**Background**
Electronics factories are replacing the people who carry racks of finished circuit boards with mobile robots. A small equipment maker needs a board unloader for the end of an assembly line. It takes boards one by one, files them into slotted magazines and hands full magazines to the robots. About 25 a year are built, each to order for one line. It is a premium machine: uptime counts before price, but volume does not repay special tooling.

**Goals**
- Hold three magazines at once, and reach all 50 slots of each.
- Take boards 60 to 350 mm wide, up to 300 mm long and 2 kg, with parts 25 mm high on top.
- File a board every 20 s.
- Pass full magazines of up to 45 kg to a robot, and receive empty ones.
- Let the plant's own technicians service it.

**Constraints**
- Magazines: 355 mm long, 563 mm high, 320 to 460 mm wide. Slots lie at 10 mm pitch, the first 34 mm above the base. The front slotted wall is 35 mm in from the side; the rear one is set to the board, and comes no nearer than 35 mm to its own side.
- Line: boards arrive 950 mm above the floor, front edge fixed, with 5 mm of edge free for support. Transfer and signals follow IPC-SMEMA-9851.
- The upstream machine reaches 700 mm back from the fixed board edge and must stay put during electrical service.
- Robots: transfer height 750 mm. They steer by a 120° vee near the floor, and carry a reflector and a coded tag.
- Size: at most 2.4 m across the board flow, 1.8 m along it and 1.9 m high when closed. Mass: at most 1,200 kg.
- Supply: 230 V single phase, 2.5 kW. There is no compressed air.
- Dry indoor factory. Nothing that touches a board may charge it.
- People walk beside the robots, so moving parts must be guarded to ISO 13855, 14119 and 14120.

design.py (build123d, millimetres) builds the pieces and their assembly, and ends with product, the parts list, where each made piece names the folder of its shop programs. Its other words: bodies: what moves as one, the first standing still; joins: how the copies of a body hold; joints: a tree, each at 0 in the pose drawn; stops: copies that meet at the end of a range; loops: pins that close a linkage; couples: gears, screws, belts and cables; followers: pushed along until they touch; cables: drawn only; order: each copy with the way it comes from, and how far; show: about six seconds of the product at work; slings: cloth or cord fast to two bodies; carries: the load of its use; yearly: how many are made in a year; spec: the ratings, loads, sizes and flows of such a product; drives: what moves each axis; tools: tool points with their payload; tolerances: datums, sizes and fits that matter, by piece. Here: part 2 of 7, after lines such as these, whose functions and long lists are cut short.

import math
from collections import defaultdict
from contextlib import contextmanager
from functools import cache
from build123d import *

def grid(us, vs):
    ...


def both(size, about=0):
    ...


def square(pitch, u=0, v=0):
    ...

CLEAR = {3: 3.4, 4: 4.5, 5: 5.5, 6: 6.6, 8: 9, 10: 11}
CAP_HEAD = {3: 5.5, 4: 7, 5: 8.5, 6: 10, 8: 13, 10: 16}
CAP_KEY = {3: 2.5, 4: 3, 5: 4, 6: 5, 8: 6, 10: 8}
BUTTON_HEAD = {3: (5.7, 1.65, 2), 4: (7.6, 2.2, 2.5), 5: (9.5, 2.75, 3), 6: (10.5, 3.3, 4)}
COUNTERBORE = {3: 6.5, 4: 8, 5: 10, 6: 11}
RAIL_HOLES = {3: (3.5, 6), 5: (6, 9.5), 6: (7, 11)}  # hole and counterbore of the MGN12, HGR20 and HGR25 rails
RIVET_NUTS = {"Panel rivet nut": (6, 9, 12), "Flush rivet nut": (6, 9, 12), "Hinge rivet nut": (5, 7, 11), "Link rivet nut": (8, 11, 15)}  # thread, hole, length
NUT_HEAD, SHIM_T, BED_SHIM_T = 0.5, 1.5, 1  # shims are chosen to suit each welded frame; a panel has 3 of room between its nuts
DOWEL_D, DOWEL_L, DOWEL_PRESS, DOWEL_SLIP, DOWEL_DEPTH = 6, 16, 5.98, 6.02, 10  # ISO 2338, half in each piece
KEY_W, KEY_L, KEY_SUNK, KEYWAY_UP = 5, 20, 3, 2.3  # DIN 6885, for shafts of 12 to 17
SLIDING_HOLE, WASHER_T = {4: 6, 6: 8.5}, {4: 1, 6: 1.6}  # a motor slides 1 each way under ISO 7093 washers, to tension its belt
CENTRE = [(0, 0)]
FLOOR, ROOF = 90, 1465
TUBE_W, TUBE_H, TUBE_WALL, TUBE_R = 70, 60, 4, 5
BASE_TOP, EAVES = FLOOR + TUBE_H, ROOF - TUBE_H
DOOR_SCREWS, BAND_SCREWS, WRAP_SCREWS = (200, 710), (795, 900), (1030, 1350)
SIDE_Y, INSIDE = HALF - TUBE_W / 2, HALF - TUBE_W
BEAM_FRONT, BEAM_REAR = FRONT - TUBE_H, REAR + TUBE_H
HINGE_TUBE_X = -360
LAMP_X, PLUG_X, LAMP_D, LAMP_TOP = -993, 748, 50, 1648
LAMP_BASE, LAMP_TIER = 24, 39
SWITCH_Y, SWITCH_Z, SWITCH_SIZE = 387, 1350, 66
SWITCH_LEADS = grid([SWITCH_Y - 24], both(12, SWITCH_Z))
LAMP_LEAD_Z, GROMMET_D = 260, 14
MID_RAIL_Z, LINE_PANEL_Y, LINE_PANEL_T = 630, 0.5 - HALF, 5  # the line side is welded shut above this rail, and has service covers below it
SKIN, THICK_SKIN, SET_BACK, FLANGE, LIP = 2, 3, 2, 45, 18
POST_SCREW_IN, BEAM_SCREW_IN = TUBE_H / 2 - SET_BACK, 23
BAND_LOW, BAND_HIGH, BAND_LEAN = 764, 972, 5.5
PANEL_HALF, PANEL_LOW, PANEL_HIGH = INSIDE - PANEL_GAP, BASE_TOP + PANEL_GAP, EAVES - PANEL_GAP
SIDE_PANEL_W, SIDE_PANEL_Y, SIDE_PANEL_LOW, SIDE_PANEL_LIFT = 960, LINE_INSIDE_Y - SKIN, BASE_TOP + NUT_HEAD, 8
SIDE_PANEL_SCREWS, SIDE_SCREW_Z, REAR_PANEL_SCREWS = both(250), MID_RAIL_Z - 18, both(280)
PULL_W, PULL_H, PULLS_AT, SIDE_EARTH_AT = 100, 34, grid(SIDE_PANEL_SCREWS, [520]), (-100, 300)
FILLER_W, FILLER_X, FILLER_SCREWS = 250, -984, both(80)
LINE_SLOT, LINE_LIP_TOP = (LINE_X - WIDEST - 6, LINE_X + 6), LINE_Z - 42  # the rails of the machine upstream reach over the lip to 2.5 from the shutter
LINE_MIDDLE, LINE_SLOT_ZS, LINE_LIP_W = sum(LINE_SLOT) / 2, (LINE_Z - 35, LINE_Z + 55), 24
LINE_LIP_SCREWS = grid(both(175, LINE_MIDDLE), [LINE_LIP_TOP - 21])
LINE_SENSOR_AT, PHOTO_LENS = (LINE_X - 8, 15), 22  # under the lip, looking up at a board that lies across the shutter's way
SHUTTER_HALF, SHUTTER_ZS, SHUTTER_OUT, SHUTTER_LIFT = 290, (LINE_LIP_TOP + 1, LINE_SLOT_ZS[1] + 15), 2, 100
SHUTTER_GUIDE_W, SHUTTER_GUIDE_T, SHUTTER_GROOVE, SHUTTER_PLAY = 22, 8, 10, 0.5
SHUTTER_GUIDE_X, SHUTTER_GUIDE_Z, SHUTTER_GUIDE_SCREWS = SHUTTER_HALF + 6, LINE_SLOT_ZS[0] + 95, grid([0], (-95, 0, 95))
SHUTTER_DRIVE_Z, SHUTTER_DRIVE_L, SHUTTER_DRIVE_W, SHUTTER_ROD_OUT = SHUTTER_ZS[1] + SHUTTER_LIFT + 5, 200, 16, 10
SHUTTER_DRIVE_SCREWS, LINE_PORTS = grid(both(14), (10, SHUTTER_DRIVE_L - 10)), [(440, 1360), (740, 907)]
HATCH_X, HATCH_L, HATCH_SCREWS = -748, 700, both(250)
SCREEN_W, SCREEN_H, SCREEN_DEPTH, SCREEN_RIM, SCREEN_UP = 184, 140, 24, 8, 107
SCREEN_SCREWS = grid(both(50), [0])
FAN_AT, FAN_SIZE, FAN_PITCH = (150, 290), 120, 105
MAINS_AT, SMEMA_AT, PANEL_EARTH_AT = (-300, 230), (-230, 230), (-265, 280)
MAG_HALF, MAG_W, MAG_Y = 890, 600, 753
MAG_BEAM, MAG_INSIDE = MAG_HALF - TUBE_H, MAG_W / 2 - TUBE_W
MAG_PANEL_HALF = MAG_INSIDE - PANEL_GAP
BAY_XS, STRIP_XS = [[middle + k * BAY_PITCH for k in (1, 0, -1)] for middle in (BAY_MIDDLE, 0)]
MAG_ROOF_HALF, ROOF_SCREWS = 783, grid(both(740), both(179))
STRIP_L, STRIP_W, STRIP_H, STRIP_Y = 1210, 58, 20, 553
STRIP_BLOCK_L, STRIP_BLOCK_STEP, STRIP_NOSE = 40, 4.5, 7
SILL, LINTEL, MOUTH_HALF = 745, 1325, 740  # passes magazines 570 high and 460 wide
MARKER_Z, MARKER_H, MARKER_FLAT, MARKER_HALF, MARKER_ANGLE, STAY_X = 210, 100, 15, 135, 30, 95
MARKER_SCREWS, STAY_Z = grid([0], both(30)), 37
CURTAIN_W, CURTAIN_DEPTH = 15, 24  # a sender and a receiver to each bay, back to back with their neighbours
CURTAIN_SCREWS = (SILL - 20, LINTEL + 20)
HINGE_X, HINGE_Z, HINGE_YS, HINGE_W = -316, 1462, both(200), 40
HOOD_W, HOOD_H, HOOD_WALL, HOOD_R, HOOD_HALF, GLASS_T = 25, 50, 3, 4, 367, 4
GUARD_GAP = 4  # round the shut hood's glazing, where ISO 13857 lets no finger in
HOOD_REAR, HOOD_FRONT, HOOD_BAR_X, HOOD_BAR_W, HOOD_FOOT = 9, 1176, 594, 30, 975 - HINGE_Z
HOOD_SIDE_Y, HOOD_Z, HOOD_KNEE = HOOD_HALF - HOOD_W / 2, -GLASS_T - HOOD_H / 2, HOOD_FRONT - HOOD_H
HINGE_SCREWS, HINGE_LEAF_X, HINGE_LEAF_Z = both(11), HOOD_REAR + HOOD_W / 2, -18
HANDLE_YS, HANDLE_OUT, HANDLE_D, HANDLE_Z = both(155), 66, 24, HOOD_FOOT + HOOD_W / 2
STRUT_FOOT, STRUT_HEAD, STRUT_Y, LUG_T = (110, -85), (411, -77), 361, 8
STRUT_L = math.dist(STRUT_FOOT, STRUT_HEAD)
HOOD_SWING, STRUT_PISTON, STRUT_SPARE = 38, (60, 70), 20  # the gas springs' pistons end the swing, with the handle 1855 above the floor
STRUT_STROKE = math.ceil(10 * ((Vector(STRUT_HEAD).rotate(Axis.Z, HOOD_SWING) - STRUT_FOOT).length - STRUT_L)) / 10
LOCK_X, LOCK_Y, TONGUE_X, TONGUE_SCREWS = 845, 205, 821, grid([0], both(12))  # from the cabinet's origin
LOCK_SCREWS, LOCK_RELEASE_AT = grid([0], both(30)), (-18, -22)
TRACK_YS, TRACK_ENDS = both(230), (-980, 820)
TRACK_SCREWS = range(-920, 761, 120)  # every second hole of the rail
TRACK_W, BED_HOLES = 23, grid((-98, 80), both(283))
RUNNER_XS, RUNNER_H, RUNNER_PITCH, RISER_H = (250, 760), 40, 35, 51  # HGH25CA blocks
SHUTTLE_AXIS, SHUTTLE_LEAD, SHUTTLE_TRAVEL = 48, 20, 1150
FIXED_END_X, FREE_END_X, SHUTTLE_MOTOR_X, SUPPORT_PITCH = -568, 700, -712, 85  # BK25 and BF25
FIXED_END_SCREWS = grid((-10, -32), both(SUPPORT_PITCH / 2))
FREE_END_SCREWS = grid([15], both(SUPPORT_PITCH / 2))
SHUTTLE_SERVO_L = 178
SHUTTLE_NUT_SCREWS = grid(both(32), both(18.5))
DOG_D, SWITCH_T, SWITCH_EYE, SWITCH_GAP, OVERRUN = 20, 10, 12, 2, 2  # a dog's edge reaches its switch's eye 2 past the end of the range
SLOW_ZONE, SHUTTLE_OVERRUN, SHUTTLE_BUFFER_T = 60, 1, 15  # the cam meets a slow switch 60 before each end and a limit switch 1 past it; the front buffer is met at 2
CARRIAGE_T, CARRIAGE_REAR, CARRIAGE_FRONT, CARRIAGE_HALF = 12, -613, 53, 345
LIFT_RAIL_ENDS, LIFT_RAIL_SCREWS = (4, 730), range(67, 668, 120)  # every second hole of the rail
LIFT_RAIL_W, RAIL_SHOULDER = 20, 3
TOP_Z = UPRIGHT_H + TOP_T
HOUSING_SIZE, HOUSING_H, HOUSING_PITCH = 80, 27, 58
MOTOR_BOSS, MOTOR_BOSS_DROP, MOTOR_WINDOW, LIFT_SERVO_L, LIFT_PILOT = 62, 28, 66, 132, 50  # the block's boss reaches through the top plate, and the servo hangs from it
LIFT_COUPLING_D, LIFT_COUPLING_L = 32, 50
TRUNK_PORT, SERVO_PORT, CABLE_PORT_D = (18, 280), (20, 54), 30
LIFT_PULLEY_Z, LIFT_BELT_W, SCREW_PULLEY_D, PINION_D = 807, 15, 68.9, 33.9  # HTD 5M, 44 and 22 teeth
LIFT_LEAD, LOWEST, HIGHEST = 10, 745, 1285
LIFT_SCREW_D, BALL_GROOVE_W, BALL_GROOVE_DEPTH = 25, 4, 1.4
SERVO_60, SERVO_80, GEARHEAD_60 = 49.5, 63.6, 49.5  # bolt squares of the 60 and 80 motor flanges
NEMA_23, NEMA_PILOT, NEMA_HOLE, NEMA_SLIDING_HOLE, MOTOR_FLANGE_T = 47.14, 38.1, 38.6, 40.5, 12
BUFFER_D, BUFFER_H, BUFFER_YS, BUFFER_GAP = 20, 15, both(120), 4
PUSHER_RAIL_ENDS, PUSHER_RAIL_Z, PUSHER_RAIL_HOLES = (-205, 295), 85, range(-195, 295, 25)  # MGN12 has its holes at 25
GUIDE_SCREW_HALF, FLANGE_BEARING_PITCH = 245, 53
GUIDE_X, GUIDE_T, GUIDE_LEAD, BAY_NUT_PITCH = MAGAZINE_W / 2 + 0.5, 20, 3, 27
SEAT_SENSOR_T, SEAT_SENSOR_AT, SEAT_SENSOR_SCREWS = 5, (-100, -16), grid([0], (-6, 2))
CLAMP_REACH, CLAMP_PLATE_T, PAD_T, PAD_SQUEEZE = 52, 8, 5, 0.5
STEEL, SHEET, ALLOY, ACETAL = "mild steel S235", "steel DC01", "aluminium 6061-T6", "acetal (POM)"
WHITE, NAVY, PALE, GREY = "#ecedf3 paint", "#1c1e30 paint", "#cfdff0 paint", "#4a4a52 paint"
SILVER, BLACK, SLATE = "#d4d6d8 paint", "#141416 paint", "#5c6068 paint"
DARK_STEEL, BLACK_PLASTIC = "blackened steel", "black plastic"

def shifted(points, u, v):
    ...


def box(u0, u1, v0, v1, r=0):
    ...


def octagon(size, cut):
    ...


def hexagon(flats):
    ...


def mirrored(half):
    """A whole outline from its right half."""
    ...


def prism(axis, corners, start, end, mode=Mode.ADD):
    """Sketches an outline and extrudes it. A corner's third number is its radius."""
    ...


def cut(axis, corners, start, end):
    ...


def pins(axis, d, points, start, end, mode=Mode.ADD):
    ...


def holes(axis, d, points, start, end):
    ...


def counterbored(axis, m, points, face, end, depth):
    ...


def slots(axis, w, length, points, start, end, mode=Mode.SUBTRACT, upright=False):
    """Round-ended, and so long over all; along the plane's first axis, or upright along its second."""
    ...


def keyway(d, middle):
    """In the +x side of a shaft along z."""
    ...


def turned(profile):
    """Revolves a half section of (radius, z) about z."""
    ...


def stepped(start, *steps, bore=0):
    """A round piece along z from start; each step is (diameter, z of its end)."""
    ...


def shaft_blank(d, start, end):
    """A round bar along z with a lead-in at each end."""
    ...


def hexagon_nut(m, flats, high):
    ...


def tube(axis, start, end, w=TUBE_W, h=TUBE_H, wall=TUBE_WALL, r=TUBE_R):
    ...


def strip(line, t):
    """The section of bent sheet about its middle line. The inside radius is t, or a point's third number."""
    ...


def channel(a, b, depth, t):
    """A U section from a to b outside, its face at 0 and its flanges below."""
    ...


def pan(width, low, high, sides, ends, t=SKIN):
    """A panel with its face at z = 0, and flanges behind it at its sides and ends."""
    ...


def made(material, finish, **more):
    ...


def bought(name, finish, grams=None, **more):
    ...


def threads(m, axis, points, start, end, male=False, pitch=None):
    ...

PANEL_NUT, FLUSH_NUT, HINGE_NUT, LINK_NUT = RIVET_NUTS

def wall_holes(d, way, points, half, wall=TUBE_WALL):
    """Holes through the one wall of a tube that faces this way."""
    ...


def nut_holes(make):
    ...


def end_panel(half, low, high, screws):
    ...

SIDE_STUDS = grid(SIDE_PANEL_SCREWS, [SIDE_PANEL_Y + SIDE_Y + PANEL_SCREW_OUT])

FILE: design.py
@made(SHEET, WHITE)
def make_side_panel():
    """A service cover of 8 kg. Its foot stands over two screw heads, and it lifts off after its two outside screws."""
    with BuildPart() as panel:
        t, low = SKIN, SIDE_PANEL_LOW
        prism("x", strip([(low + t / 2, 5 - FLANGE), (low + t / 2, -t / 2), (MID_RAIL_Z - SIDE_PANEL_LIFT / 2, -t / 2)], t), *both(SIDE_PANEL_W / 2 - 2 * t))
        prism("y", channel(*both(SIDE_PANEL_W / 2), LIP, t), low + 2 * t, MID_RAIL_Z - TUBE_W / 2 - 2 * SIDE_PANEL_LIFT)
        holes("y", CAP_HEAD[6] + 1, SIDE_STUDS, low, low + t)
        slots("z", CLEAR[6], 10, grid(SIDE_PANEL_SCREWS, [SIDE_SCREW_Z]), -t, 0, upright=True)
        holes("z", CLEAR[4], [SIDE_EARTH_AT], -t, 0)
        for u, v in PULLS_AT:
            cut("z", box(*both(PULL_W / 2, u), *both(PULL_H / 2, v), 3), -t, 0)
    return panel.part


@bought("snap-in flush pull for a cut-out of 100 x 34 in 2 sheet", "light grey plastic", 20, material="ABS")
def make_panel_pull():
    with BuildPart() as pull:
        w, h = PULL_W / 2 - 0.1, PULL_H / 2 - 0.1
        prism("z", box(*both(w + 5), *both(h + 5), 5), 0, 1.5)
        prism("z", box(*both(w), *both(h), 3), -20, 0)
        prism("x", mirrored([(h + 0.6, -SKIN), (h, -SKIN - 5)]), *both(10))  # a barb on each long wall
        cut("z", box(*both(w - 1.5), *both(h - 1.5), 1.5), -18.5, 1.5)
    return pull.part


SHUTTER_GUIDES_AT = grid(both(SHUTTER_GUIDE_X, LINE_MIDDLE), [SHUTTER_GUIDE_Z])
SHUTTER_GUIDE_HOLES = [at for x, y in SHUTTER_GUIDES_AT for at in shifted(SHUTTER_GUIDE_SCREWS, x, y)]
SHUTTER_SWITCH_AT, SHUTTER_DRIVE_HOLES = SHUTTER_GUIDE_HOLES[3], shifted(SHUTTER_DRIVE_SCREWS, LINE_MIDDLE, SHUTTER_DRIVE_Z)


@made(STEEL, WHITE)
def make_line_panel():
    """Stitch-welded into the frame. Under 300 N the slot's edge gives less than 3; the rails pass 4.5 behind it."""
    with BuildPart() as panel:
        t = LINE_PANEL_T
        prism("z", box(BEAM_REAR, BEAM_FRONT, MID_RAIL_Z + SIDE_PANEL_LIFT / 2, EAVES), -t, 0)
        cut("z", box(*LINE_SLOT, *LINE_SLOT_ZS, 5), -t, 0)
        holes("z", 3, LINE_LIP_SCREWS, -t, 0)
        holes("z", 4, SHUTTER_GUIDE_HOLES + SHUTTER_DRIVE_HOLES, -t, 0)
        holes("z", GROMMET_D, LINE_PORTS, -t, 0)
    return panel.part


@made(SHEET, WHITE)
def make_line_lip():
    with BuildPart() as lip:
        t, top = THICK_SKIN, LINE_LIP_TOP - THICK_SKIN / 2
        prism("x", strip([(top - 32, t / 2), (top, t / 2), (top, LINE_LIP_W)], t), *LINE_SLOT)
        holes("z", CLEAR[3], LINE_LIP_SCREWS, 0, t)
        holes("y", 4, [LINE_SENSOR_AT], LINE_LIP_TOP - t, LINE_LIP_TOP)
        holes("y", 9, shifted([LINE_SENSOR_AT], -PHOTO_LENS, 0), LINE_LIP_TOP - t, LINE_LIP_TOP)
    return lip.part


@made(SHEET, WHITE)
def make_line_shutter():
    """Shuts the board slot whenever shuttle, lift or width may move. Its guides lie outside the rails of the machine upstream"""
    with BuildPart() as shutter:
        t, (low, high), face = SKIN, SHUTTER_ZS, SHUTTER_OUT + SKIN / 2
        prism("x", strip([(low, face), (high - t / 2, face), (high - t / 2, SHUTTER_ROD_OUT + 7)], t), *both(SHUTTER_HALF - 2 * SHUTTER_GROOVE))
        prism("z", box(*both(SHUTTER_HALF), low, high - 5 * t, 2), SHUTTER_OUT, SHUTTER_OUT + t)
        holes("y", CLEAR[3], [(0, SHUTTER_ROD_OUT)], high - t, high)
    return shutter.part


SHUTTER_GROOVE_X = SHUTTER_HALF + SHUTTER_PLAY - SHUTTER_GUIDE_X


@made(ACETAL, "white plastic")
def make_shutter_guide():
    """Its origin is its middle screw, and its groove opens toward -x"""
    with BuildPart() as guide:
        edge, ends = SHUTTER_GROOVE_X - SHUTTER_GROOVE, both(SHUTTER_GUIDE_SCREWS[-1][1] + 10)
        prism("z", box(edge, edge + SHUTTER_GUIDE_W, *ends), 0, SHUTTER_GUIDE_T)
        cut("y", box(edge, SHUTTER_GROOVE_X, SHUTTER_OUT - SHUTTER_PLAY, SHUTTER_OUT + SKIN + SHUTTER_PLAY), *ends)
        holes("z", CLEAR[4], SHUTTER_GUIDE_SCREWS, 0, SHUTTER_GUIDE_T)
    return guide.part


@made(SHEET, WHITE)
def make_filler_panel():
    """Only its rear edge has a flange: the conveyor's rails pass the other."""
    with BuildPart() as panel:
        t, edge, deep = THICK_SKIN, FILLER_W / 2, FLANGE - 5
        prism("x", channel(PANEL_LOW, PANEL_HIGH, deep, t), -edge, edge - 2 * t)
        prism("y", strip([(0, -t / 2), (edge - t / 2, -t / 2), (edge - t / 2, -deep)], t), PANEL_LOW + 2 * t, PANEL_HIGH - 2 * t)
        holes("y", CLEAR[6], grid(FILLER_SCREWS, [-BEAM_SCREW_IN]), PANEL_LOW, PANEL_HIGH)
    return panel.part


@made(SHEET, WHITE)
def make_rear_panel():
    with BuildPart() as panel:
        pan(2 * PANEL_HALF, PANEL_LOW, PANEL_HIGH, LIP, FLANGE - 5)
        holes("y", CLEAR[6], grid(REAR_PANEL_SCREWS, [-BEAM_SCREW_IN]), PANEL_LOW, PANEL_HIGH)
        for k in range(-4, 5):  # fan outlet
            half = math.floor(math.sqrt(56 ** 2 - (11 * k) ** 2))
            cut("z", box(*both(half, FAN_AT[0]), *both(3, FAN_AT[1] + 11 * k), 3), -SKIN, 0)
        holes("z", CLEAR[4], [*square(FAN_PITCH, *FAN_AT), PANEL_EARTH_AT], -SKIN, 0)
        holes("z", 20.5, [MAINS_AT, SMEMA_AT], -SKIN, 0)
        holes("z", GROMMET_D, [(-y, z) for y, z in SWITCH_LEADS], -SKIN, 0)
    return panel.part


@made(SHEET, "#dfe2ee paint")
def make_hatch():
    with BuildPart() as hatch:
        pan(HATCH_L, *both(PANEL_HALF), LIP, FLANGE)
        holes("y", CLEAR[6], grid(HATCH_SCREWS, [-TUBE_H / 2]), *both(PANEL_HALF))
    return hatch.part


@made(SHEET, NAVY)
def make_magazine_end_panel():
    with BuildPart() as panel:
        end_panel(MAG_PANEL_HALF, FLOOR + 10, BAND_LOW + 6, DOOR_SCREWS)
    return panel.part


@made(SHEET, PALE)
def make_magazine_band():
    with BuildPart() as band:
        end_panel(MAG_PANEL_HALF, BAND_LOW + 8, BAND_HIGH - 2, BAND_SCREWS)
    return band.part


@made(SHEET, NAVY)
def make_magazine_wrap():
    """Rises from the band and rolls over onto the roof."""
    with BuildPart() as wrap:
        t, top = SKIN, ROOF - SET_BACK - SKIN / 2
        over = MAG_HALF - SET_BACK - MAG_ROOF_HALF - 2
        line = [(BAND_HIGH + t / 2, -LIP), (BAND_HIGH + t / 2, -t / 2), (top, -t / 2, TUBE_H - SET_BACK - t), (top, -over)]
        prism("x", strip(line, t), *both(MAG_PANEL_HALF - 2 * t))
        prism("y", channel(*both(MAG_PANEL_HALF), FLANGE, t), BAND_HIGH + 2 * t, EAVES - 10)
        holes("x", CLEAR[6], grid(WRAP_SCREWS, [-POST_SCREW_IN]), *both(MAG_PANEL_HALF))
    return wrap.part


@made(SHEET, NAVY)
def make_magazine_roof():
    with BuildPart() as roof:
        prism("z", box(*both(MAG_ROOF_HALF), *both(MAG_INSIDE - 1), 2), -SKIN, 0)
        holes("z", CLEAR[6], ROOF_SCREWS, -SKIN, 0)
        holes("z", CLEAR[5], grid(STRIP_XS, both(13, STRIP_Y - MAG_Y + 2)), -SKIN, 0)
    return roof.part


@made(SHEET, WHITE)
def make_roof_strip():
    with BuildPart() as cover:
        prism("x", channel(*both(STRIP_W / 2), STRIP_H, SKIN), *both(STRIP_L / 2))
        for x in STRIP_XS:
            cut("z", box(*both(STRIP_BLOCK_L / 2 + 0.5, x), STRIP_W / 2 - 8, STRIP_W), -STRIP_H, 0)
        holes("y", CLEAR[3], grid(STRIP_XS, [-12]), -STRIP_W / 2, 0)
    return cover.part


@made(ACETAL, BLACK_PLASTIC)
def make_strip_block():
    """Carries the roof strip; its nose shows in the strip's notch."""
    with BuildPart() as block:
        near, far, low, step = SKIN - STRIP_W / 2, STRIP_W / 2, -STRIP_H, -STRIP_BLOCK_STEP
        prism("x", [(near, low), (far, low), (far, 0), (far - STRIP_NOSE, 0), (far - STRIP_NOSE, step), (near, step)], *both(STRIP_BLOCK_L / 2))
        holes("z", 5, grid([0], both(13, 2)), low, step)
        holes("y", 3, [(0, -12)], near, near + 10)
    return block.part


MARKER_SLOPE = math.tan(math.radians(MARKER_ANGLE))
STAY_H = SKIN / 2 + (STAY_X - MARKER_FLAT) * MARKER_SLOPE - SKIN / 2 / math.cos(math.radians(MARKER_ANGLE))


@made(SHEET, WHITE)
def make_docking_marker():
    """The 120 degree vee that a mobile robot's scanner docks on."""
    with BuildPart() as marker:
        tip = SKIN / 2 + (MARKER_HALF - MARKER_FLAT) * MARKER_SLOPE
        prism("z", strip([(-MARKER_HALF, tip), (-MARKER_FLAT, SKIN / 2), (MARKER_FLAT, SKIN / 2), (MARKER_HALF, tip)], SKIN), *both(MARKER_H / 2))
        holes("y", CLEAR[5], MARKER_SCREWS, 0, SKIN)
    return marker.part


@made(ACETAL, BLACK_PLASTIC)
def make_marker_stay():
    with BuildPart() as stay:
        half = 12.5
        prism("z", [(-half, 0), (half, 0), (half, STAY_H + half * MARKER_SLOPE), (-half, STAY_H - half * MARKER_SLOPE)], *both(half))
        holes("y", 5, CENTRE, 0, 17)
    return stay.part


@made(SHEET, "zinc steel")
def make_screen_clamp():
    with BuildPart() as clamp:
        prism("y", channel(*both(SCREEN_W / 2 + 4), SCREEN_DEPTH, SKIN), *both(20))
        holes("z", CLEAR[4], SCREEN_SCREWS, -SKIN, 0)
    return clamp.part


# ---------------------------------------------------------------- hood
def hood_tube(axis, start, end, w=HOOD_W, h=HOOD_H):
    tube(axis, start, end, w, h, HOOD_WALL, HOOD_R)


@made(STEEL, WHITE)
def make_hood_rear_tube():
    with BuildPart() as bar:
        hood_tube("y", *both(HOOD_HALF))
        nut_holes(make_hood_rear_tube)
    return bar.part


@made(STEEL, WHITE)
def make_hood_side_tube():
    with BuildPart() as bar:
        hood_tube("x", HOOD_REAR + HOOD_W, HOOD_KNEE)
        holes("y", CLEAR[6], grid(both(45, STRUT_HEAD[0]), [0]), *both(HOOD_W / 2))
    return bar.part


@made(STEEL, WHITE)
def make_hood_crossbar():
    with BuildPart() as bar:
        hood_tube("y", *both(HOOD_HALF - HOOD_W), HOOD_BAR_W)
    return bar.part


@made(STEEL, WHITE)
def make_hood_corner():
    with BuildPart() as corner:
        prism("y", [(0, 0), (HOOD_H, 0), (HOOD_H, HOOD_H, HOOD_H), (0, HOOD_H)], *both(HOOD_W / 2))
        fillet(corner.edges().filter_by(GeomType.CIRCLE), HOOD_R)
    return corner.part


@made(STEEL, WHITE)
def make_hood_leg():
    with BuildPart() as leg:
        hood_tube("z", HOOD_FOOT, HOOD_Z - HOOD_H / 2, HOOD_H, HOOD_W)
    return leg.part


@made(STEEL, WHITE)
def make_hood_handle_bar():
    with BuildPart() as bar:
        hood_tube("y", *both(HOOD_HALF - HOOD_W), HOOD_W, HOOD_W)
        wall_holes(CLEAR[6], "+x", grid(HANDLE_YS, [0]), HOOD_W / 2, HOOD_WALL)
        wall_holes(COUNTERBORE[6], "-x", grid(HANDLE_YS, [0]), HOOD_W / 2, HOOD_WALL)  # the screw heads pass, and bear on the front wall
        wall_holes(4, "+z", shifted(TONGUE_SCREWS, 0, LOCK_Y), HOOD_W / 2, HOOD_WALL)
    return bar.part


@made(STEEL, WHITE)
def make_hood_lug():
    """Hangs from the hood's side tube; the origin is the gas spring's pin."""
    with BuildPart() as lug:
        top = HOOD_Z - HOOD_H / 2 - STRUT_HEAD[1]
        prism("y", [(-60, -12, 10), (60, -12, 10), (60, top), (-60, top)], *both(LUG_T / 2))
        holes("y", 8, CENTRE, *both(LUG_T / 2))
    return lug.part


@made("PC", "clear")
def make_glazing():
    """Antistatic polycarbonate, bent hot over the hood's corners. It reaches past the hood's tubes, over the gaps at the hinges and the sides."""
    with BuildPart() as glass:
        back, face = HINGE_TUBE_X + TUBE_W / 2 + GUARD_GAP - HINGE_X, HOOD_FRONT + GLASS_T / 2
        prism("y", strip([(back, -GLASS_T / 2), (face, -GLASS_T / 2, HOOD_H), (face, HOOD_FOOT)], GLASS_T), *both(INSIDE - GUARD_GAP))
        for y in HINGE_YS:
            cut("z", box(back - 5, HOOD_REAR + HOOD_W + 1, *both(HINGE_W / 2 + 1, y), 3), -GLASS_T, 0)
        holes("x", 8, grid(HANDLE_YS, [HANDLE_Z]), HOOD_FRONT, HOOD_FRONT + GLASS_T)
    return glass.part


HINGE = "cast stainless steel hinge 40 wide, angled leaves, 1500 N"  # the gas springs pull 845 N on each


@bought(HINGE, "#3c4058 paint", 54, material="stainless steel 316")
def make_hinge_fixed_leaf():
    with BuildPart() as leaf:
        face = HINGE_TUBE_X + TUBE_W / 2 - HINGE_X
        prism("y", box(face, face + 5, HINGE_LEAF_Z - 12, -8), *both(HINGE_W / 2))
        for ends in ((-HINGE_W / 2, -10), (10, HINGE_W / 2)):
            prism("y", box(face, face + 5, -8, 0), *ends)
            pins("y", 12, CENTRE, *ends)
        pins("y", 5, CENTRE, -10, 10)
        holes("x", CLEAR[5], grid(HINGE_SCREWS, [HINGE_LEAF_Z]), face, face + 5)
    return leaf.part


@bought(HINGE, "#3c4058 paint", 42, material="stainless steel 316")
def make_hinge_moving_leaf():
    with BuildPart() as leaf:
        prism("y", box(7, HOOD_REAR + HOOD_W, -GLASS_T, 1), *both(HINGE_W / 2))
        prism("y", box(0, 7, -GLASS_T, 1), *both(9.8))
        pins("y", 12, CENTRE, *both(9.8))
        holes("y", 5.1, CENTRE, *both(9.8))
        holes("z", CLEAR[5], grid([HINGE_LEAF_X], HINGE_SCREWS), -GLASS_T, 1)
    return leaf.part


HANDLE = "tube handle 310, with two end posts"


@bought(HANDLE, BLACK_PLASTIC, 50, material="PA6-GF30", threads=threads(6, "x", CENTRE, 0, 16))
def make_handle_post():
    with BuildPart() as post:
        prism("y", [(0, -12), (HANDLE_OUT + 14, -14, 13), (HANDLE_OUT + 14, 14, 13), (0, 12)], *both(14))
        holes("y", HANDLE_D, [(HANDLE_OUT, 0)], -14, 4)
        holes("x", 6, CENTRE, 0, 16)
    return post.part


@bought(HANDLE, "aluminium", 110, material="aluminium")
def make_handle_tube():
    with BuildPart() as bar:
        pins("y", HANDLE_D, CENTRE, *both(HANDLE_YS[1] + 4))
        holes("y", HANDLE_D - 4, CENTRE, *both(HANDLE_YS[1] + 4))
    return bar.part


# Two give 149 N m shut and 180 open, where the hood's weight asks 157 and 137. Either one's latch holds the open hood alone. Shut, 21 of the stroke are left.
STRUT = "gas spring 650 N, 380 long, 100 stroke, oil-damped, latches at full length and is freed by a lift, with eyes"


@bought(STRUT, BLACK, 230, material="steel")
def make_gas_spring_tube():
    with BuildPart() as cylinder:
        pins("y", 20, CENTRE, *both(8.5))
        pins("x", 10, CENTRE, 7, 20)
        pins("x", 19, CENTRE, 20, 215)
        holes("x", 8.05, CENTRE, STRUT_PISTON[1], 215)
        holes("x", 16.05, CENTRE, STRUT_PISTON[0] - STRUT_SPARE - 1, STRUT_PISTON[1] + STRUT_STROKE)
        holes("y", 10.1, CENTRE, *both(8.5))
    return cylinder.part


@bought(STRUT, "chrome", 120, material="steel")
def make_gas_spring_rod():
    with BuildPart() as rod:
        pins("x", 16, CENTRE, *STRUT_PISTON)
        pins("x", 8, CENTRE, STRUT_PISTON[1], STRUT_L - 7)
        pins("y", 20, [(STRUT_L, 0)], *both(8.5))
        holes("y", 10.1, [(STRUT_L, 0)], *both(8.5))
    return rod.part


def shoulder_screw(m, thread, d, length, head, high):
    stepped(-thread, (m, 0), (d, length), (head, length + high))
    cut("z", hexagon(CAP_KEY[m] - 1), length + high / 3, length + high)


@bought("shoulder screw 10 x 20, M8 x 8", DARK_STEEL, 25, material="steel", threads=threads(8, "z", CENTRE, 0, -LUG_T, male=True))
def make_gas_spring_pin():
    with BuildPart() as pin:
        shoulder_screw(8, LUG_T, 10, 20, 16, 7)
    return pin.part


@bought("FOOT 10x3", "black rubber")
def make_hood_bumper():
    with BuildPart() as bumper:
        pins("z", 10, CENTRE, -3, 0)
    return bumper.part


@bought("guard lock 1000 N, shut by spring, opened by solenoid or by its auxiliary release, two channels, 24 V 6 W", BLACK_PLASTIC, 190, material="PA6-GF30", threads=threads(4, "z", LOCK_SCREWS, 0, -10))
def make_hood_lock():
    """Hangs under the control band's lip. Its mouth is wide, as the tongue comes in on an arc. Without power, the knob under it frees the hood:
    it is reached from outside with the front panel off, as ISO 14119 asks"""
    with BuildPart() as lock:
        mouth = TONGUE_X - LOCK_X
        prism("z", box(mouth - 18, 8, *both(40), 2), -30, 0)
        cut("z", box(mouth - 6, mouth + 12, *both(21)), -24, 0)
        pins("z", 20, [LOCK_RELEASE_AT], -34, -30)
        slots("z", 5, 20, [LOCK_RELEASE_AT], -44, -34, Mode.ADD)
        holes("z", 4, LOCK_SCREWS, -10, 0)
    return lock.part


@bought("angled tongue for the guard lock", DARK_STEEL, 45, material="stainless steel 304")
def make_lock_tongue():
    with BuildPart() as tongue:
        back = TONGUE_X - HINGE_X - HOOD_FRONT + HOOD_W / 2
        prism("y", strip([(8, SKIN / 2), (back, SKIN / 2), (back, -48)], SKIN), *both(20))
        cut("x", box(*both(8), -44, -36), *both(SKIN, back))
        holes("z", CLEAR[4], TONGUE_SCREWS, 0, SKIN)
    return tongue.part


# ---------------------------------------------------------------- screws
@cache
def make_cap_screw(m, length):
    with BuildPart() as screw:
        stepped(-length, (m, 0), (CAP_HEAD[m], m))
        cut("z", hexagon(CAP_KEY[m]), 0.45 * m, m)
    return screw.part


@cache
def make_button_screw(m, length):
    head, high, key = BUTTON_HEAD[m]
    with BuildPart() as screw:
        turned([(0, -length), (m / 2, -length), (m / 2, 0), (head / 2, 0), (head / 2, 0.15 * high), (0.32 * head, high), (0, high)])
        cut("z", hexagon(key), 0.35 * high, high)
    return screw.part


@cache
def make_set_screw(m, length):
    with BuildPart() as screw:
        stepped(-length, (m, 0))
        cut("z", hexagon(m / 2), -0.4 * length, 0)
    return screw.part


RIVET_GRIP = 4.5  # the plain length that folds behind the wall


def rivet_nut(name, head=0):
    """The wall's face is z = 0. The fold behind the wall is left out"""
    m, d, length = RIVET_NUTS[name]
    with BuildPart() as nut:
        stepped(-length, (d, 0), *[(d + 4, head)] * bool(head), bore=m)
        holes("z", m + 1, CENTRE, -RIVET_GRIP, head)
    return nut.part


def rivet_thread(name):
    m, d, length = RIVET_NUTS[name]
    return threads(m, "z", CENTRE, -RIVET_GRIP, -length)


@bought("knurled rivet nut M6, thin head", "zinc steel", 4, material="steel", threads=rivet_thread(PANEL_NUT))
def make_panel_rivet_nut():
    return rivet_nut(PANEL_NUT, NUT_HEAD)


@bought("knurled rivet nut M6, flush head", "zinc steel", 3, material="steel", threads=rivet_thread(FLUSH_NUT))
def make_flush_rivet_nut():
    return rivet_nut(FLUSH_NUT)


@bought("knurled rivet nut M5, flush head", "zinc steel", 1.5, material="steel", threads=rivet_thread(HINGE_NUT))
def make_hinge_rivet_nut():
    return rivet_nut(HINGE_NUT)


@bought("knurled rivet nut M8, flush head", "zinc steel", 5, material="steel", threads=rivet_thread(LINK_NUT))
def make_link_rivet_nut():
    return rivet_nut(LINK_NUT)


def slotted_shim(m, t):
    """Slides in along x, round its screw."""
    with BuildPart() as shim:
        prism("z", box(*both(1.5 * m), *both(1.5 * m), 2), -t, 0)
        slots("z", CLEAR[m], 4 * m + CLEAR[m], [(2 * m, 0)], -t, 0)
    return shim.part


@bought("slotted shim for M6, 0.5 to 3 thick to suit", "stainless steel", 3, material="stainless steel 304")
def make_panel_shim():
    return slotted_shim(6, SHIM_T)


@bought("slotted shim for M6, 0.05 to 3 thick to suit", "stainless steel", 3, material="stainless steel 304")
def make_nut_shim():
    return slotted_shim(6, SHIM_T)


@bought("slotted shim for M8, 0.05 to 2 thick to suit", "stainless steel", 3, material="stainless steel 304")
def make_bed_shim():
    return slotted_shim(8, BED_SHIM_T)


@bought(f"ISO2338 {DOWEL_D}x{DOWEL_L}", "steel")
def make_dowel():
    with BuildPart() as dowel:
        shaft_blank(DOWEL_D, 0, DOWEL_L)
    return dowel.part


@bought("DIN 6885 A parallel key 5 x 5 x 20", "steel", 3.7, material="steel C45")
def make_key():
    with BuildPart() as key:
        slots("x", KEY_W, KEY_L, CENTRE, -KEY_SUNK, KEY_W - KEY_SUNK, Mode.ADD, True)
    return key.part


@bought("ISO4032 M5", "zinc steel")
def make_marker_nut():
    return hexagon_nut(5, 8, 4.7)


def wide_washer(m):
    with BuildPart() as washer:
        stepped(0, (3 * m, WASHER_T[m]), bore=m + 0.4)
    return washer.part


@bought("ISO 7093 wide washer M4", "zinc steel", 0.8, material="steel")
def make_stepper_washer():
    return wide_washer(4)


@bought("ISO 7093 wide washer M6", DARK_STEEL, 2.8, material="steel")
def make_block_washer():
    return wide_washer(6)


# ---------------------------------------------------------------- operator's and sensing units
SCREEN = "7 inch touch panel 24 V 6 W"


@bought(SCREEN, "#5d6c94 plastic", 600, material="PC-ABS", threads=threads(4, "z", SCREEN_SCREWS, -SCREEN_DEPTH, 10 - SCREEN_DEPTH))
def make_touch_panel():
    with BuildPart() as case:
        prism("z", box(*both(SCREEN_W / 2), *both(SCREEN_H / 2), 4), 0, 5)
        prism("z", box(*both(SCREEN_W / 2 - SCREEN_RIM), *both(SCREEN_H / 2 - SCREEN_RIM), 2), -SCREEN_DEPTH, 0)
        cut("z", box(*both(78), *both(45)), 3, 5)
        holes("z", 4, SCREEN_SCREWS, -SCREEN_DEPTH, 10 - SCREEN_DEPTH)
    return case.part


@bought(SCREEN, "white plastic", 60, material="glass")
def make_touch_glass():
    with BuildPart() as glass:
        prism("z", box(*both(78), *both(45)), 3, 4.5)
    return glass.part


STOP_BUTTON = "emergency stop button 22 mm with yellow guard"


@bought(STOP_BUTTON, "#e8d820 plastic", 35, material="PA6", threads=threads(22, "z", CENTRE, -1, -14, male=True))
def make_stop_button_collar():
    with BuildPart() as collar:
        turned([(0, -14), (11, -14), (11, 0), (30, 0), (30, 3), (19, 12), (0, 12)])
    return collar.part


@bought(STOP_BUTTON, "#e03020 plastic", 15, material="PA6")
def make_stop_button_head():
    with BuildPart() as head:
        turned([(0, 12), (9, 12), (9, 18), (19, 22), (19, 29), (14, 33), (0, 34)])
    return head.part


@bought("contact block 2 NC 24 V 6 A with ring nut M22", BLACK_PLASTIC, 40, material="PA6 V0", threads=threads(22, "z", CENTRE, -SKIN, -18))
def make_stop_contacts():
    with BuildPart() as block:
        stepped(-16, (30, -SKIN))
        prism("z", box(*both(15), *both(20), 2), -40, -16)
        holes("z", 22, CENTRE, -18, -SKIN)
    return block.part


LAMP = "stack light 50, three LED tiers and buzzer, 24 V 3 W"
LAMP_THREAD = threads(20, "z", CENTRE, 0, -10, male=True)


@bought(LAMP, "#70747c plastic", 70, material="PC", threads=LAMP_THREAD)
def make_lamp_base():
    with BuildPart() as base:
        stepped(-10, (20, 0), (LAMP_D, LAMP_BASE))
        holes("z", 12, CENTRE, -10, 0)
    return base.part

def lamp_tier():
    with BuildPart() as tier:
        stepped(0, (LAMP_D - 2, 3), (LAMP_D, LAMP_TIER))
    return tier.part


@bought(LAMP, "#30e070 plastic", 40, material="PC")
def make_green_tier():
    return lamp_tier()


@bought(LAMP, "#e0c010 plastic", 40, material="PC")
def make_amber_tier():
    return lamp_tier()


@bought(LAMP, "#e84018 plastic", 40, material="PC")
def make_red_tier():
    return lamp_tier()


@bought(LAMP, BLACK_PLASTIC, 45, material="PC")
def make_lamp_cap():
    with BuildPart() as cap:
        stepped(0, (LAMP_D - 2, 3), (LAMP_D, LAMP_TOP - ROOF - LAMP_BASE - 3 * LAMP_TIER))
        fillet(cap.edges().sort_by(Axis.Z)[-1], 4)
    return cap.part


@bought("blanking plug M20 x 1.5", "#50546a plastic", 6, material="PA6", threads=LAMP_THREAD)
def make_roof_plug():
    with BuildPart() as plug:
        turned([(0, -10), (10, -10), (10, 0), (17, 0), (17, 1), (15, 2.5), (0, 2.5)])
    return plug.part


@bought("lockable main switch 230 V 20 A, two poles, surface mounted", "#3a3c60 plastic", 180, material="PC V0")
def make_main_switch():
    with BuildPart() as switch:
        prism("z", box(*both(SWITCH_SIZE / 2), *both(SWITCH_SIZE / 2), 4), 0, 20)
        pins("z", 44, CENTRE, 20, 25)
        prism("z", box(-30, 14, *both(6), 4), 25, 34)
        counterbored("z", 4, grid([-24], both(24)), 20, 0, 14)
    return switch.part


GLAND_THREAD = threads(20, "z", CENTRE, -1, -10, male=True)


@bought("keyed mains inlet plug, three poles, 230 V 16 A, rear thread M20", "grey plastic", 25, material="PA6 V0", threads=GLAND_THREAD)
def make_mains_inlet():
    with BuildPart() as inlet:
        stepped(-10, (20, 0), (30, 3), (26, 22))
        holes("z", 21, CENTRE, 6, 22)
        cut("z", box(*both(1.5), 0, 11.8), 6, 22)
        pins("z", 2.5, [(0, 6), *grid(both(5), [-3])], 6, 18)
    return inlet.part


@bought("rubber grommet sleeve 14 x 10", "black rubber", 2, material="rubber NBR")
def make_grommet():
    with BuildPart() as grommet:
        stepped(-TUBE_WALL, (GROMMET_D + 0.04, 0), (18, 2), bore=10)
    return grommet.part


@bought("rubber grommet sleeve 30 x 26", "black rubber", 3, material="rubber NBR")
def make_port_grommet():
    with BuildPart() as grommet:
        stepped(-CARRIAGE_T, (CABLE_PORT_D + 0.04, 0), (CABLE_PORT_D + 4, 2), bore=26)
    return grommet.part


@bought("14-pin round line socket, IPC-SMEMA-9851, rear thread M20", BLACK_PLASTIC, 20, material="PA6", threads=GLAND_THREAD)
def make_line_socket():
    with BuildPart() as socket:
        stepped(-10, (20, 0), (30, 3), (24, 16))
        holes("z", 19, CENTRE, 5, 16)
    return socket.part


@bought("lock nut M20 x 1.5", "grey plastic", 3, material="PA6", threads=threads(20, "z", CENTRE, -SKIN, -SKIN - 6))
def make_gland_nut():
    with BuildPart() as nut:
        prism("z", hexagon(26), -SKIN - 6, -SKIN)
        holes("z", 20, CENTRE, -SKIN - 6, -SKIN)
    return nut.part


FAN = "axial fan 120 x 25 with brushless motor, 24 V 3 W"


@bought(FAN, BLACK_PLASTIC, 110, material="PBT-GF30 V0", threads=threads(4, "z", square(FAN_PITCH), 0, -25))
def make_fan_frame():
    with BuildPart() as frame:
        prism("z", box(*both(FAN_SIZE / 2), *both(FAN_SIZE / 2), 6), -25, 0)
        holes("z", FAN_SIZE - 4, CENTRE, -25, 0)
        prism("z", box(*both(FAN_SIZE / 2), *both(3)), -25, -22)
        stepped(-25, (40, -22), (10, -6))
        holes("z", 4, square(FAN_PITCH), -25, 0)
    return frame.part


@bought("wire finger guard 120", "chrome", 35, material="steel")
def make_fan_guard():
    with BuildPart() as guard:
        with Locations(Pos(0, 0, -26)), PolarLocations(0, 2, 45, 180):
            Box(FAN_PITCH * math.sqrt(2), 3, 2)
        pins("z", 9, square(FAN_PITCH), -27, -25)
        for d in range(28, 109, 20):
            stepped(-27, (d, -25), bore=d - 4)
        holes("z", CLEAR[4], square(FAN_PITCH), -27, -25)
    return guard.part


@bought(FAN, BLACK_PLASTIC, 45, material="PBT-GF30 V0")
def make_fan_impeller():
    with BuildPart() as impeller:
        stepped(-21.5, (42, -3))
        with Locations((0, 0, -12)), PolarLocations(37, 7):
            Box(38, 22, 1.5, rotation=(35, 0, 0))
        holes("z", 10.05, CENTRE, -21.5, -5.5)
    return impeller.part


@bought("safety transponder reader for the mobile robot's coded tag, two channels, 24 V 1 W", BLACK_PLASTIC, 20, material="PC")
def make_docking_sensor():
    with BuildPart() as sensor:
        prism("y", box(*both(13), *both(23), 2), 0, 7)
        counterbored("y", 3, grid([0], both(16)), 7, 0, 4)
    return sensor.part


@bought("optical data link to the mobile robot, 24 V 2 W", BLACK_PLASTIC, 40, material="PC")
def make_top_sensor():
    with BuildPart() as sensor:
        prism("z", [(-25, 0), (25, 0), (25, 26, 5), (-25, 26, 5)], *both(10))
        counterbored("y", 3, grid(both(19), [0]), 26, 0, 23)
    return sensor.part


def curtain_bar(side):
    """Its window looks along x, to this side."""
    with BuildPart() as bar:
        prism("z", box(*both(CURTAIN_W / 2), -CURTAIN_DEPTH, 0, 2), SILL - 5, LINTEL + 5)
        prism("y", box(*both(5.5), CURTAIN_SCREWS[0] - 8, CURTAIN_SCREWS[1] + 8, 3), -5, 0)
        cut("y", box(*both(0.5, side * CURTAIN_W / 2), SILL, LINTEL), *both(4, -CURTAIN_DEPTH / 2))
        holes("y", CLEAR[3], grid([0], CURTAIN_SCREWS), -5, 0)
    return bar.part


@bought("slim safety light curtain sender, 580 high, resolution 14, 24 V 2 W", "#14142a paint", 280, material="aluminium")
def make_light_curtain():
    return curtain_bar(1)


@bought("slim safety light curtain receiver, 580 high, resolution 14, two channels, 24 V 2 W", "#14142a paint", 280, material="aluminium")
def make_curtain_receiver():
    return curtain_bar(-1)


def flat_switch(sink=4):
    with BuildPart() as switch:
        prism("z", box(*both(8), -8, SWITCH_EYE + 8, 2), 0, SWITCH_T)
        counterbored("z", 4, CENTRE, SWITCH_T, 0, sink)
    return switch.part


@bought("flat inductive limit switch, range 4, 24 V 0.3 W", BLACK_PLASTIC, 12, material="PBT-GF30")
def make_limit_switch():
    return flat_switch()


@bought("flat inductive safety switch, two channels, range 4, 24 V 0.5 W", "yellow plastic", 14, material="PBT-GF30")
def make_slow_switch():
    return flat_switch()


@bought("flat inductive safety switch that senses through its base, two channels, range 6, 24 V 0.5 W", BLACK_PLASTIC, 14, material="PBT-GF30")
def make_shutter_switch():
    """Senses the shut shutter's lower corner in its guide."""
    return flat_switch(6)


@bought("inductive safety switch, two channels, range 8, 24 V 1 W", BLACK_PLASTIC, 30, material="PBT-GF30")
def make_hood_switch():
    """Senses the shut hood's steel leg."""
    with BuildPart() as switch:
        prism("z", box(*both(9), -36, 12, 2), 0, 8)
        counterbored("z", 6, CENTRE, 8, 0, 4)
    return switch.part


SENSOR_T, SENSOR_NOSE, SENSOR_TAIL = 12, -30, 7


def small_sensor(axis, d, at, face):
    """Its lens lies in this face, sunk 1."""
    with BuildPart() as sensor:
        prism("z", box(SENSOR_NOSE, SENSOR_TAIL, *both(8), 2), 0, SENSOR_T)
        holes("z", CLEAR[4], CENTRE, 0, SENSOR_T)
        holes(axis, d, [at], *both(1, face))
    return sensor.part


@bought("diffuse photoelectric sensor with background suppression, range 150, 24 V 0.5 W", BLACK_PLASTIC, 12, material="PBT-GF30")
def make_photo_sensor():
    return small_sensor("z", 8, (-PHOTO_LENS, 0), SENSOR_T)


@bought("laser sensor with background suppression, range 700, 24 V 1 W", BLACK_PLASTIC, 14, material="PBT-GF30")
def make_gap_sensor():
    return small_sensor("x", 3, (0, SENSOR_T / 2), SENSOR_NOSE)


@bought("thin photoelectric sensor with background suppression, range 15, 24 V 0.3 W", BLACK_PLASTIC, 3, material="PBT-GF30")
def make_seat_sensor():
    """Looks up along the stop's face, and sees a magazine within 2.5 of it."""
    with BuildPart() as sensor:
        prism("y", box(*both(6), *both(10), 1), 0, SEAT_SENSOR_T)
        holes("y", CLEAR[3], SEAT_SENSOR_SCREWS, 0, SEAT_SENSOR_T)
        holes("z", 2, [(0, SEAT_SENSOR_T / 2)], 9, 10)
    return sensor.part


@bought("polarised retro-reflective muting sensor 24 V 0.5 W", BLACK_PLASTIC, 12, material="PBT-GF30")
def make_muting_sensor():
    return small_sensor("x", 8, (0, SENSOR_T / 2), SENSOR_NOSE)


# ---------------------------------------------------------------- motors: the flange face is z = 0, the shaft points to +z
def motor_case(size, length, pilot, pilot_h, pitch, m, shaft, tapped=True):
    prism("z", box(*both(size / 2), *both(size / 2), 5), -MOTOR_FLANGE_T, 0)
    prism("z", octagon(size, size / 7), 18 - length, -MOTOR_FLANGE_T)
    prism("z", octagon(size - 2, size / 6), -length, 18 - length)  # encoder cover
    pins("z", pilot, CENTRE, 0, pilot_h)
    if tapped:
        holes("z", m, square(pitch), -10, 0)
    else:
        counterbored("z", m, square(pitch), -length, 0, length - MOTOR_FLANGE_T)  # the corners are grooved for the screw heads
    holes("z", shaft + 0.05, CENTRE, -20, pilot_h)


def motor_socket(length):
    prism("z", box(*both(16), *both(7), 2), -length - 6, -length)


def motor_shaft(d, length):
    stepped(-20, (d, length))
    cut("z", box(d / 2 - 0.5, d, *both(d)), 4, length)


SHUTTLE_SERVO = "AC servo motor 80 flange, 230 V 750 W, 2.39 N m, rotor 1.7 kg cm2, 24 V brake, absolute encoder"


@bought(SHUTTLE_SERVO, BLACK, 3300, material="aluminium")
def make_shuttle_servo():
    with BuildPart() as case:
        motor_case(80, SHUTTLE_SERVO_L, 70, 3, SERVO_80, 6, 19, tapped=False)
        motor_socket(SHUTTLE_SERVO_L)
    return case.part


@bought(SHUTTLE_SERVO, "steel", 120, material="steel")
def make_shuttle_servo_rotor():
    with BuildPart() as rotor:
        stepped(-20, (19, 35))
    return rotor.part


LIFT_SERVO = "AC servo motor 60 flange, 230 V 400 W, 1.27 N m, 24 V brake, absolute encoder, keyed shaft"
SERVO_KEY_Z = 17


@bought(LIFT_SERVO, BLACK, 1640, material="aluminium")
def make_lift_servo():
    with BuildPart() as case:
        motor_case(60, LIFT_SERVO_L, LIFT_PILOT, 3, SERVO_60, 5, 14, tapped=False)
        motor_socket(LIFT_SERVO_L)
    return case.part


@bought(LIFT_SERVO, "steel", 60, material="steel")
def make_lift_servo_rotor():
    with BuildPart() as rotor:
        stepped(-20, (14, 30))
        keyway(14, SERVO_KEY_Z)
    return rotor.part


STEPPER = "closed-loop stepper motor NEMA 23 with tapped flange, 48 V 3 A 40 W, 1.2 N m, with battery-free absolute encoder"  # 0.8 N m at speed
NEMA_THREADS = threads(4, "z", square(NEMA_23), 0, -10)


@bought(STEPPER, BLACK, 880, material="steel", threads=NEMA_THREADS)
def make_stepper():
    with BuildPart() as case:
        motor_case(57, 76, NEMA_PILOT, 1.6, NEMA_23, 4, 8)
        motor_socket(76)
    return case.part


@bought(STEPPER, "steel", 17, material="steel")
def make_stepper_rotor():
    with BuildPart() as rotor:
        motor_shaft(8, 24)
    return rotor.part


GEARMOTOR = "brushless geared motor with tapped 60 flange, 48 V 30 W, 100:1, 6 N m"


@bought(GEARMOTOR, SLATE, 1150, material="aluminium", threads=threads(5, "z", square(GEARHEAD_60), 0, -10))
def make_bay_gearmotor():
    with BuildPart() as case:
        motor_case(60, 100, 32, 3, GEARHEAD_60, 5, 12)
        motor_socket(100)
    return case.part


@bought(GEARMOTOR, "steel", 44, material="steel")
def make_bay_gearmotor_shaft():
    with BuildPart() as shaft:
        motor_shaft(12, 30)
    return shaft.part


GUIDE_DRIVE = "lead screw stepper NEMA 23 with tapped flange, 48 V 3 A 40 W, left and right hand Tr12 x 3, with nuts and absolute encoder"


@bought(GUIDE_DRIVE, BLACK, 650, material="steel", threads=NEMA_THREADS)
def make_guide_stepper():
    with BuildPart() as case:
        motor_case(57, 76, NEMA_PILOT, 1.6, NEMA_23, 4, 12)
        holes("z", 12.05, CENTRE, -76, 0)
        prism("x", box(*both(9), -74, -60, 2), -34, -26)  # socket
    return case.part


@bought(GUIDE_DRIVE, "steel", 560, material="steel")
def make_guide_screw():
    with BuildPart() as screw:
        stepped(-GUIDE_SCREW_HALF, (12, GUIDE_SCREW_HALF))
    return screw.part


GUIDE_NUT_SCREWS = grid([0], both(BAY_NUT_PITCH / 2))


@bought(GUIDE_DRIVE, "bronze", 55, material="phosphor bronze", threads=threads(4, "z", GUIDE_NUT_SCREWS, 0, -6))
def make_guide_nut():
    with BuildPart() as nut:
        stepped(-6, (36, 0), (18, 12), bore=12.05)
        holes("z", 4, GUIDE_NUT_SCREWS, -6, 0)
    return nut.part


CLAMP_DRIVE = "captive linear stepper actuator size 23, 48 V 2 A 20 W, stroke 32, 400 N, with absolute encoder"


@bought(CLAMP_DRIVE, BLACK, 600, material="steel", threads=NEMA_THREADS)
def make_clamp_actuator():
    with BuildPart() as case:
        motor_case(57, 50, 30, 35, NEMA_23, 4, 8)
        cut("z", hexagon(12.1), -22, 35)
        prism("y", box(*both(9), -48, -34, 2), -34, -26)  # socket
    return case.part


@bought(CLAMP_DRIVE, "stainless steel", 70, material="stainless steel 303", threads=threads(6, "z", CENTRE, CLAMP_REACH, CLAMP_REACH - 16))
def make_clamp_rod():
    with BuildPart() as rod:
        prism("z", hexagon(12), -21, CLAMP_REACH)
        holes("z", 6, CENTRE, CLAMP_REACH - 16, CLAMP_REACH)
    return rod.part


SHUTTER_DRIVE = "slim linear actuator with brushless motor and driver, self-locking screw, 24 V 15 W, stroke 100, 40 N, 100 mm/s"


@bought(SHUTTER_DRIVE, "aluminium", 170, material="aluminium")
def make_shutter_actuator():
    """Lies on the line panel with its rod downward"""
    with BuildPart() as case:
        prism("y", box(*both(SHUTTER_DRIVE_W / 2), 0, SHUTTER_ROD_OUT + 7, 2), 0, SHUTTER_DRIVE_L)
        for y in sorted({y for x, y in SHUTTER_DRIVE_SCREWS}):
            prism("z", box(*both(20), *both(6, y), 3), 0, 4)
        holes("z", CLEAR[4], SHUTTER_DRIVE_SCREWS, 0, 4)
        holes("y", 8.05, [(0, SHUTTER_ROD_OUT)], 0, SHUTTER_LIFT + 25)
    return case.part


@bought(SHUTTER_DRIVE, "stainless steel", 25, material="stainless steel 303", threads=threads(3, "y", [(0, SHUTTER_ROD_OUT)], 0, 10))
def make_shutter_rod():
    with BuildPart() as rod:
        pins("y", 8, [(0, SHUTTER_ROD_OUT)], 0, SHUTTER_DRIVE_Z - SHUTTER_ZS[1] + 25)
        holes("y", 3, [(0, SHUTTER_ROD_OUT)], 0, 10)
    return rod.part


# ---------------------------------------------------------------- guides, screws, bearings, pulleys, belts
def rail_section(w, h, play=0):
    """A profile rail's waisted section, standing on 0."""
    side, waist = w / 2 + play, 0.38 * w + play
    return mirrored([(side, 0), (side, 0.3 * h + play), (waist, 0.44 * h + play), (waist, 0.62 * h - play), (side, 0.76 * h - play), (side, h + play)])


def profile_rail(w, h, ends, m, screws, sink):
    prism("x", rail_section(w, h), *ends)
    hole, counterbore = RAIL_HOLES[m]
    holes("z", hole, grid(screws, [0]), 0, h)
    holes("z", counterbore, grid(screws, [0]), h - sink, h)


def rail_block(rail, width, length, low, high, m, screws, depth):
    prism("x", box(*both(width / 2), low, high), *both(0.35 * length))
    prism("x", box(*both(width / 2 - 0.5), low, high - 1, 2), *both(length / 2))  # end caps with wipers
    cut("x", rail_section(*rail, 0.03), *both(length / 2))
    holes("z", m, screws, high - depth, high)


SHUTTLE_GUIDE, LIFT_GUIDE, PUSHER_GUIDE = "linear guide HGR25 x 1800 with HGH25CA blocks", "linear guide HGR20 x 726 with HGH20CA blocks", "linear guide MGN12 x 500 with MGN12H block"


@bought(SHUTTLE_GUIDE, DARK_STEEL, 5800, material="bearing steel 100Cr6")
def make_shuttle_rail():
    with BuildPart() as rail:
        profile_rail(TRACK_W, 22, TRACK_ENDS, 6, TRACK_SCREWS, 9)
    return rail.part


@bought(SHUTTLE_GUIDE, DARK_STEEL, 510, material="bearing steel 100Cr6", threads=threads(6, "z", square(RUNNER_PITCH), RUNNER_H, RUNNER_H - 8))
def make_shuttle_block():
    with BuildPart() as block:
        rail_block((TRACK_W, 22), 48, 84, 5.5, RUNNER_H, 6, square(RUNNER_PITCH), 8)
    return block.part


@bought(LIFT_GUIDE, DARK_STEEL, 1600, material="bearing steel 100Cr6")
def make_lift_rail():
    with BuildPart() as rail:
        profile_rail(LIFT_RAIL_W, 17.5, LIFT_RAIL_ENDS, 5, LIFT_RAIL_SCREWS, 8.5)
    return rail.part


@bought(LIFT_GUIDE, DARK_STEEL, 300, material="bearing steel 100Cr6", threads=threads(5, "z", grid(both(18), both(16)), 30, 24))
def make_lift_block():
    with BuildPart() as block:
        rail_block((LIFT_RAIL_W, 17.5), 44, 77.5, 4.6, 30, 5, grid(both(18), both(16)), 6)
    return block.part


@bought(PUSHER_GUIDE, DARK_STEEL, 325, material="stainless steel 420")
def make_pusher_rail():
    with BuildPart() as rail:
        profile_rail(12, 8, PUSHER_RAIL_ENDS, 3, PUSHER_RAIL_HOLES, 4.5)
    return rail.part


@bought(PUSHER_GUIDE, "stainless steel", 54, material="stainless steel 420", threads=threads(3, "z", square(20), 13, 9.5))
def make_pusher_block():
    with BuildPart() as block:
        rail_block((12, 8), 27, 45, 3, 13, 3, square(20), 3.5)
    return block.part


SHUTTLE_SCREW = "ball screw 32 x 20 with flanged nut, ends machined"


@bought(SHUTTLE_SCREW, DARK_STEEL, 8000, material="hardened shaft steel", threads=threads(25, "z", CENTRE, FIXED_END_X - 42, FIXED_END_X - 60, male=True))
def make_shuttle_screw():
    with BuildPart() as screw:
        stepped(FIXED_END_X - 96, (20, FIXED_END_X - 60), (25, FIXED_END_X), (32, FREE_END_X), (25.02, FREE_END_X + 28))
    return screw.part


@bought(SHUTTLE_SCREW, DARK_STEEL, 1300, material="bearing steel 100Cr6")
def make_shuttle_nut():
    with BuildPart() as nut:
        pins("x", 92, CENTRE, -15, 0)
        prism("x", box(*both(50), *both(34)), -15, 0, Mode.INTERSECT)
        pins("x", 58, CENTRE, 0, 63)
        holes("x", 32.05, CENTRE, -15, 63)
        holes("x", CLEAR[6], SHUTTLE_NUT_SCREWS, -15, 0)
    return nut.part


def screw_support(start, end, screws):
    prism("x", mirrored([(53, 0), (53, 28), (32, 28), (32, 80, 3)]), start, end)
    holes("x", 38.05, [(0, SHUTTLE_AXIS)], start, end)
    holes("z", CLEAR[10], screws, 0, 28)


FIXED_SUPPORT, FREE_SUPPORT = "BK25 fixed support with paired angular-contact bearings and lock nut", "BF25 floating support with ball bearing"


@bought(FIXED_SUPPORT, DARK_STEEL, 1900, material="steel")
def make_fixed_support():
    with BuildPart() as housing:
        screw_support(-42, 0, FIXED_END_SCREWS)
    return housing.part


@bought(FIXED_SUPPORT, "steel", 330, material="bearing steel 100Cr6", threads=threads(25, "z", CENTRE, -44, -58))
def make_fixed_support_sleeve():
    with BuildPart() as sleeve:
        stepped(-58, (44, -42.05), (38, 0), bore=25)
    return sleeve.part


@bought(FREE_SUPPORT, "#2c2a48 paint", 1300, material="steel")
def make_free_support():
    with BuildPart() as housing:
        screw_support(0, 30, FREE_END_SCREWS)
    return housing.part


@bought(FREE_SUPPORT, "steel", 80, material="bearing steel 100Cr6")
def make_free_support_ring():
    with BuildPart() as ring:
        stepped(0, (38, 22), bore=25)
    return ring.part


@bought("polyurethane buffer ring 60 x 40 x 15, 90 Shore A", "black rubber", 28, material="TPU")
def make_buffer():
    """It takes the shuttle's 1.2 J at 100 mm/s, and the drive's peak force, in 2: that is 1 short of the hood."""
    with BuildPart() as ring:
        stepped(0, (60, SHUTTLE_BUFFER_T), bore=40)
    return ring.part


@bought("rubber buffer ring 44 x 30 x 6", "black rubber", 6, material="rubber NBR")
def make_top_buffer():
    with BuildPart() as ring:
        stepped(-6, (44, 0), bore=30)
    return ring.part


@bought("rubber buffer 20 x 15 with a steel stud M6 x 10", "black rubber", 12, material="rubber NBR", threads=threads(6, "z", CENTRE, 0, -10, male=True))
def make_foot_buffer():
    with BuildPart() as buffer:
        stepped(-10, (6, 0), (BUFFER_D, BUFFER_H))
    return buffer.part


@bought("backlash-free jaw coupling 55 x 66 with clamp hubs, bores 19 and 20", "aluminium", 330, material="aluminium")
def make_coupling():
    with BuildPart() as coupling:
        stepped(0, (55, 24), (52, 42), (55, 66))
        holes("z", 19, CENTRE, 0, 30)
        holes("z", 20, CENTRE, 34, 66)
    return coupling.part


@bought("backlash-free jaw coupling 32 x 50 with clamp hubs, bores 14 with keyways, 7.5 N m", "aluminium", 80, material="aluminium")
def make_lift_coupling():
    with BuildPart() as coupling:
        d, length = LIFT_COUPLING_D, LIFT_COUPLING_L
        stepped(0, (d, 18), (d - 2, length - 18), (d, length), bore=14)
        cut("z", box(0, 7 + KEYWAY_UP, *both(KEY_W / 2)), 0, length)
    return coupling.part


LIFT_SCREW = "ball screw 25 x 10 with flanged nut, ends machined"
SCREW_SHOULDER, SCREW_NECK = TOP_Z + HOUSING_H - 24, TOP_Z + HOUSING_H
PULLEY_TOP = LIFT_PULLEY_Z + LIFT_BELT_W
PULLEY_KEY_Z = PULLEY_TOP - KEY_L / 2 - 1


def groove_turn():
    """One turn of the lift screw's ball groove, from z = 0."""
    r, half = LIFT_SCREW_D / 2, BALL_GROOVE_W / 2
    with BuildPart() as groove:
        with BuildLine() as path:
            Helix(LIFT_LEAD, LIFT_LEAD, r)
        with BuildSketch(Plane.XZ) as section:
            with BuildLine():
                ThreePointArc((r + 0.3, -half), (r - BALL_GROOVE_DEPTH, 0), (r + 0.3, half))
                Line((r + 0.3, half), (r + 0.3, -half))
            make_face()
        sweep(section.sketch, path.line, is_frenet=True)
    return groove.part
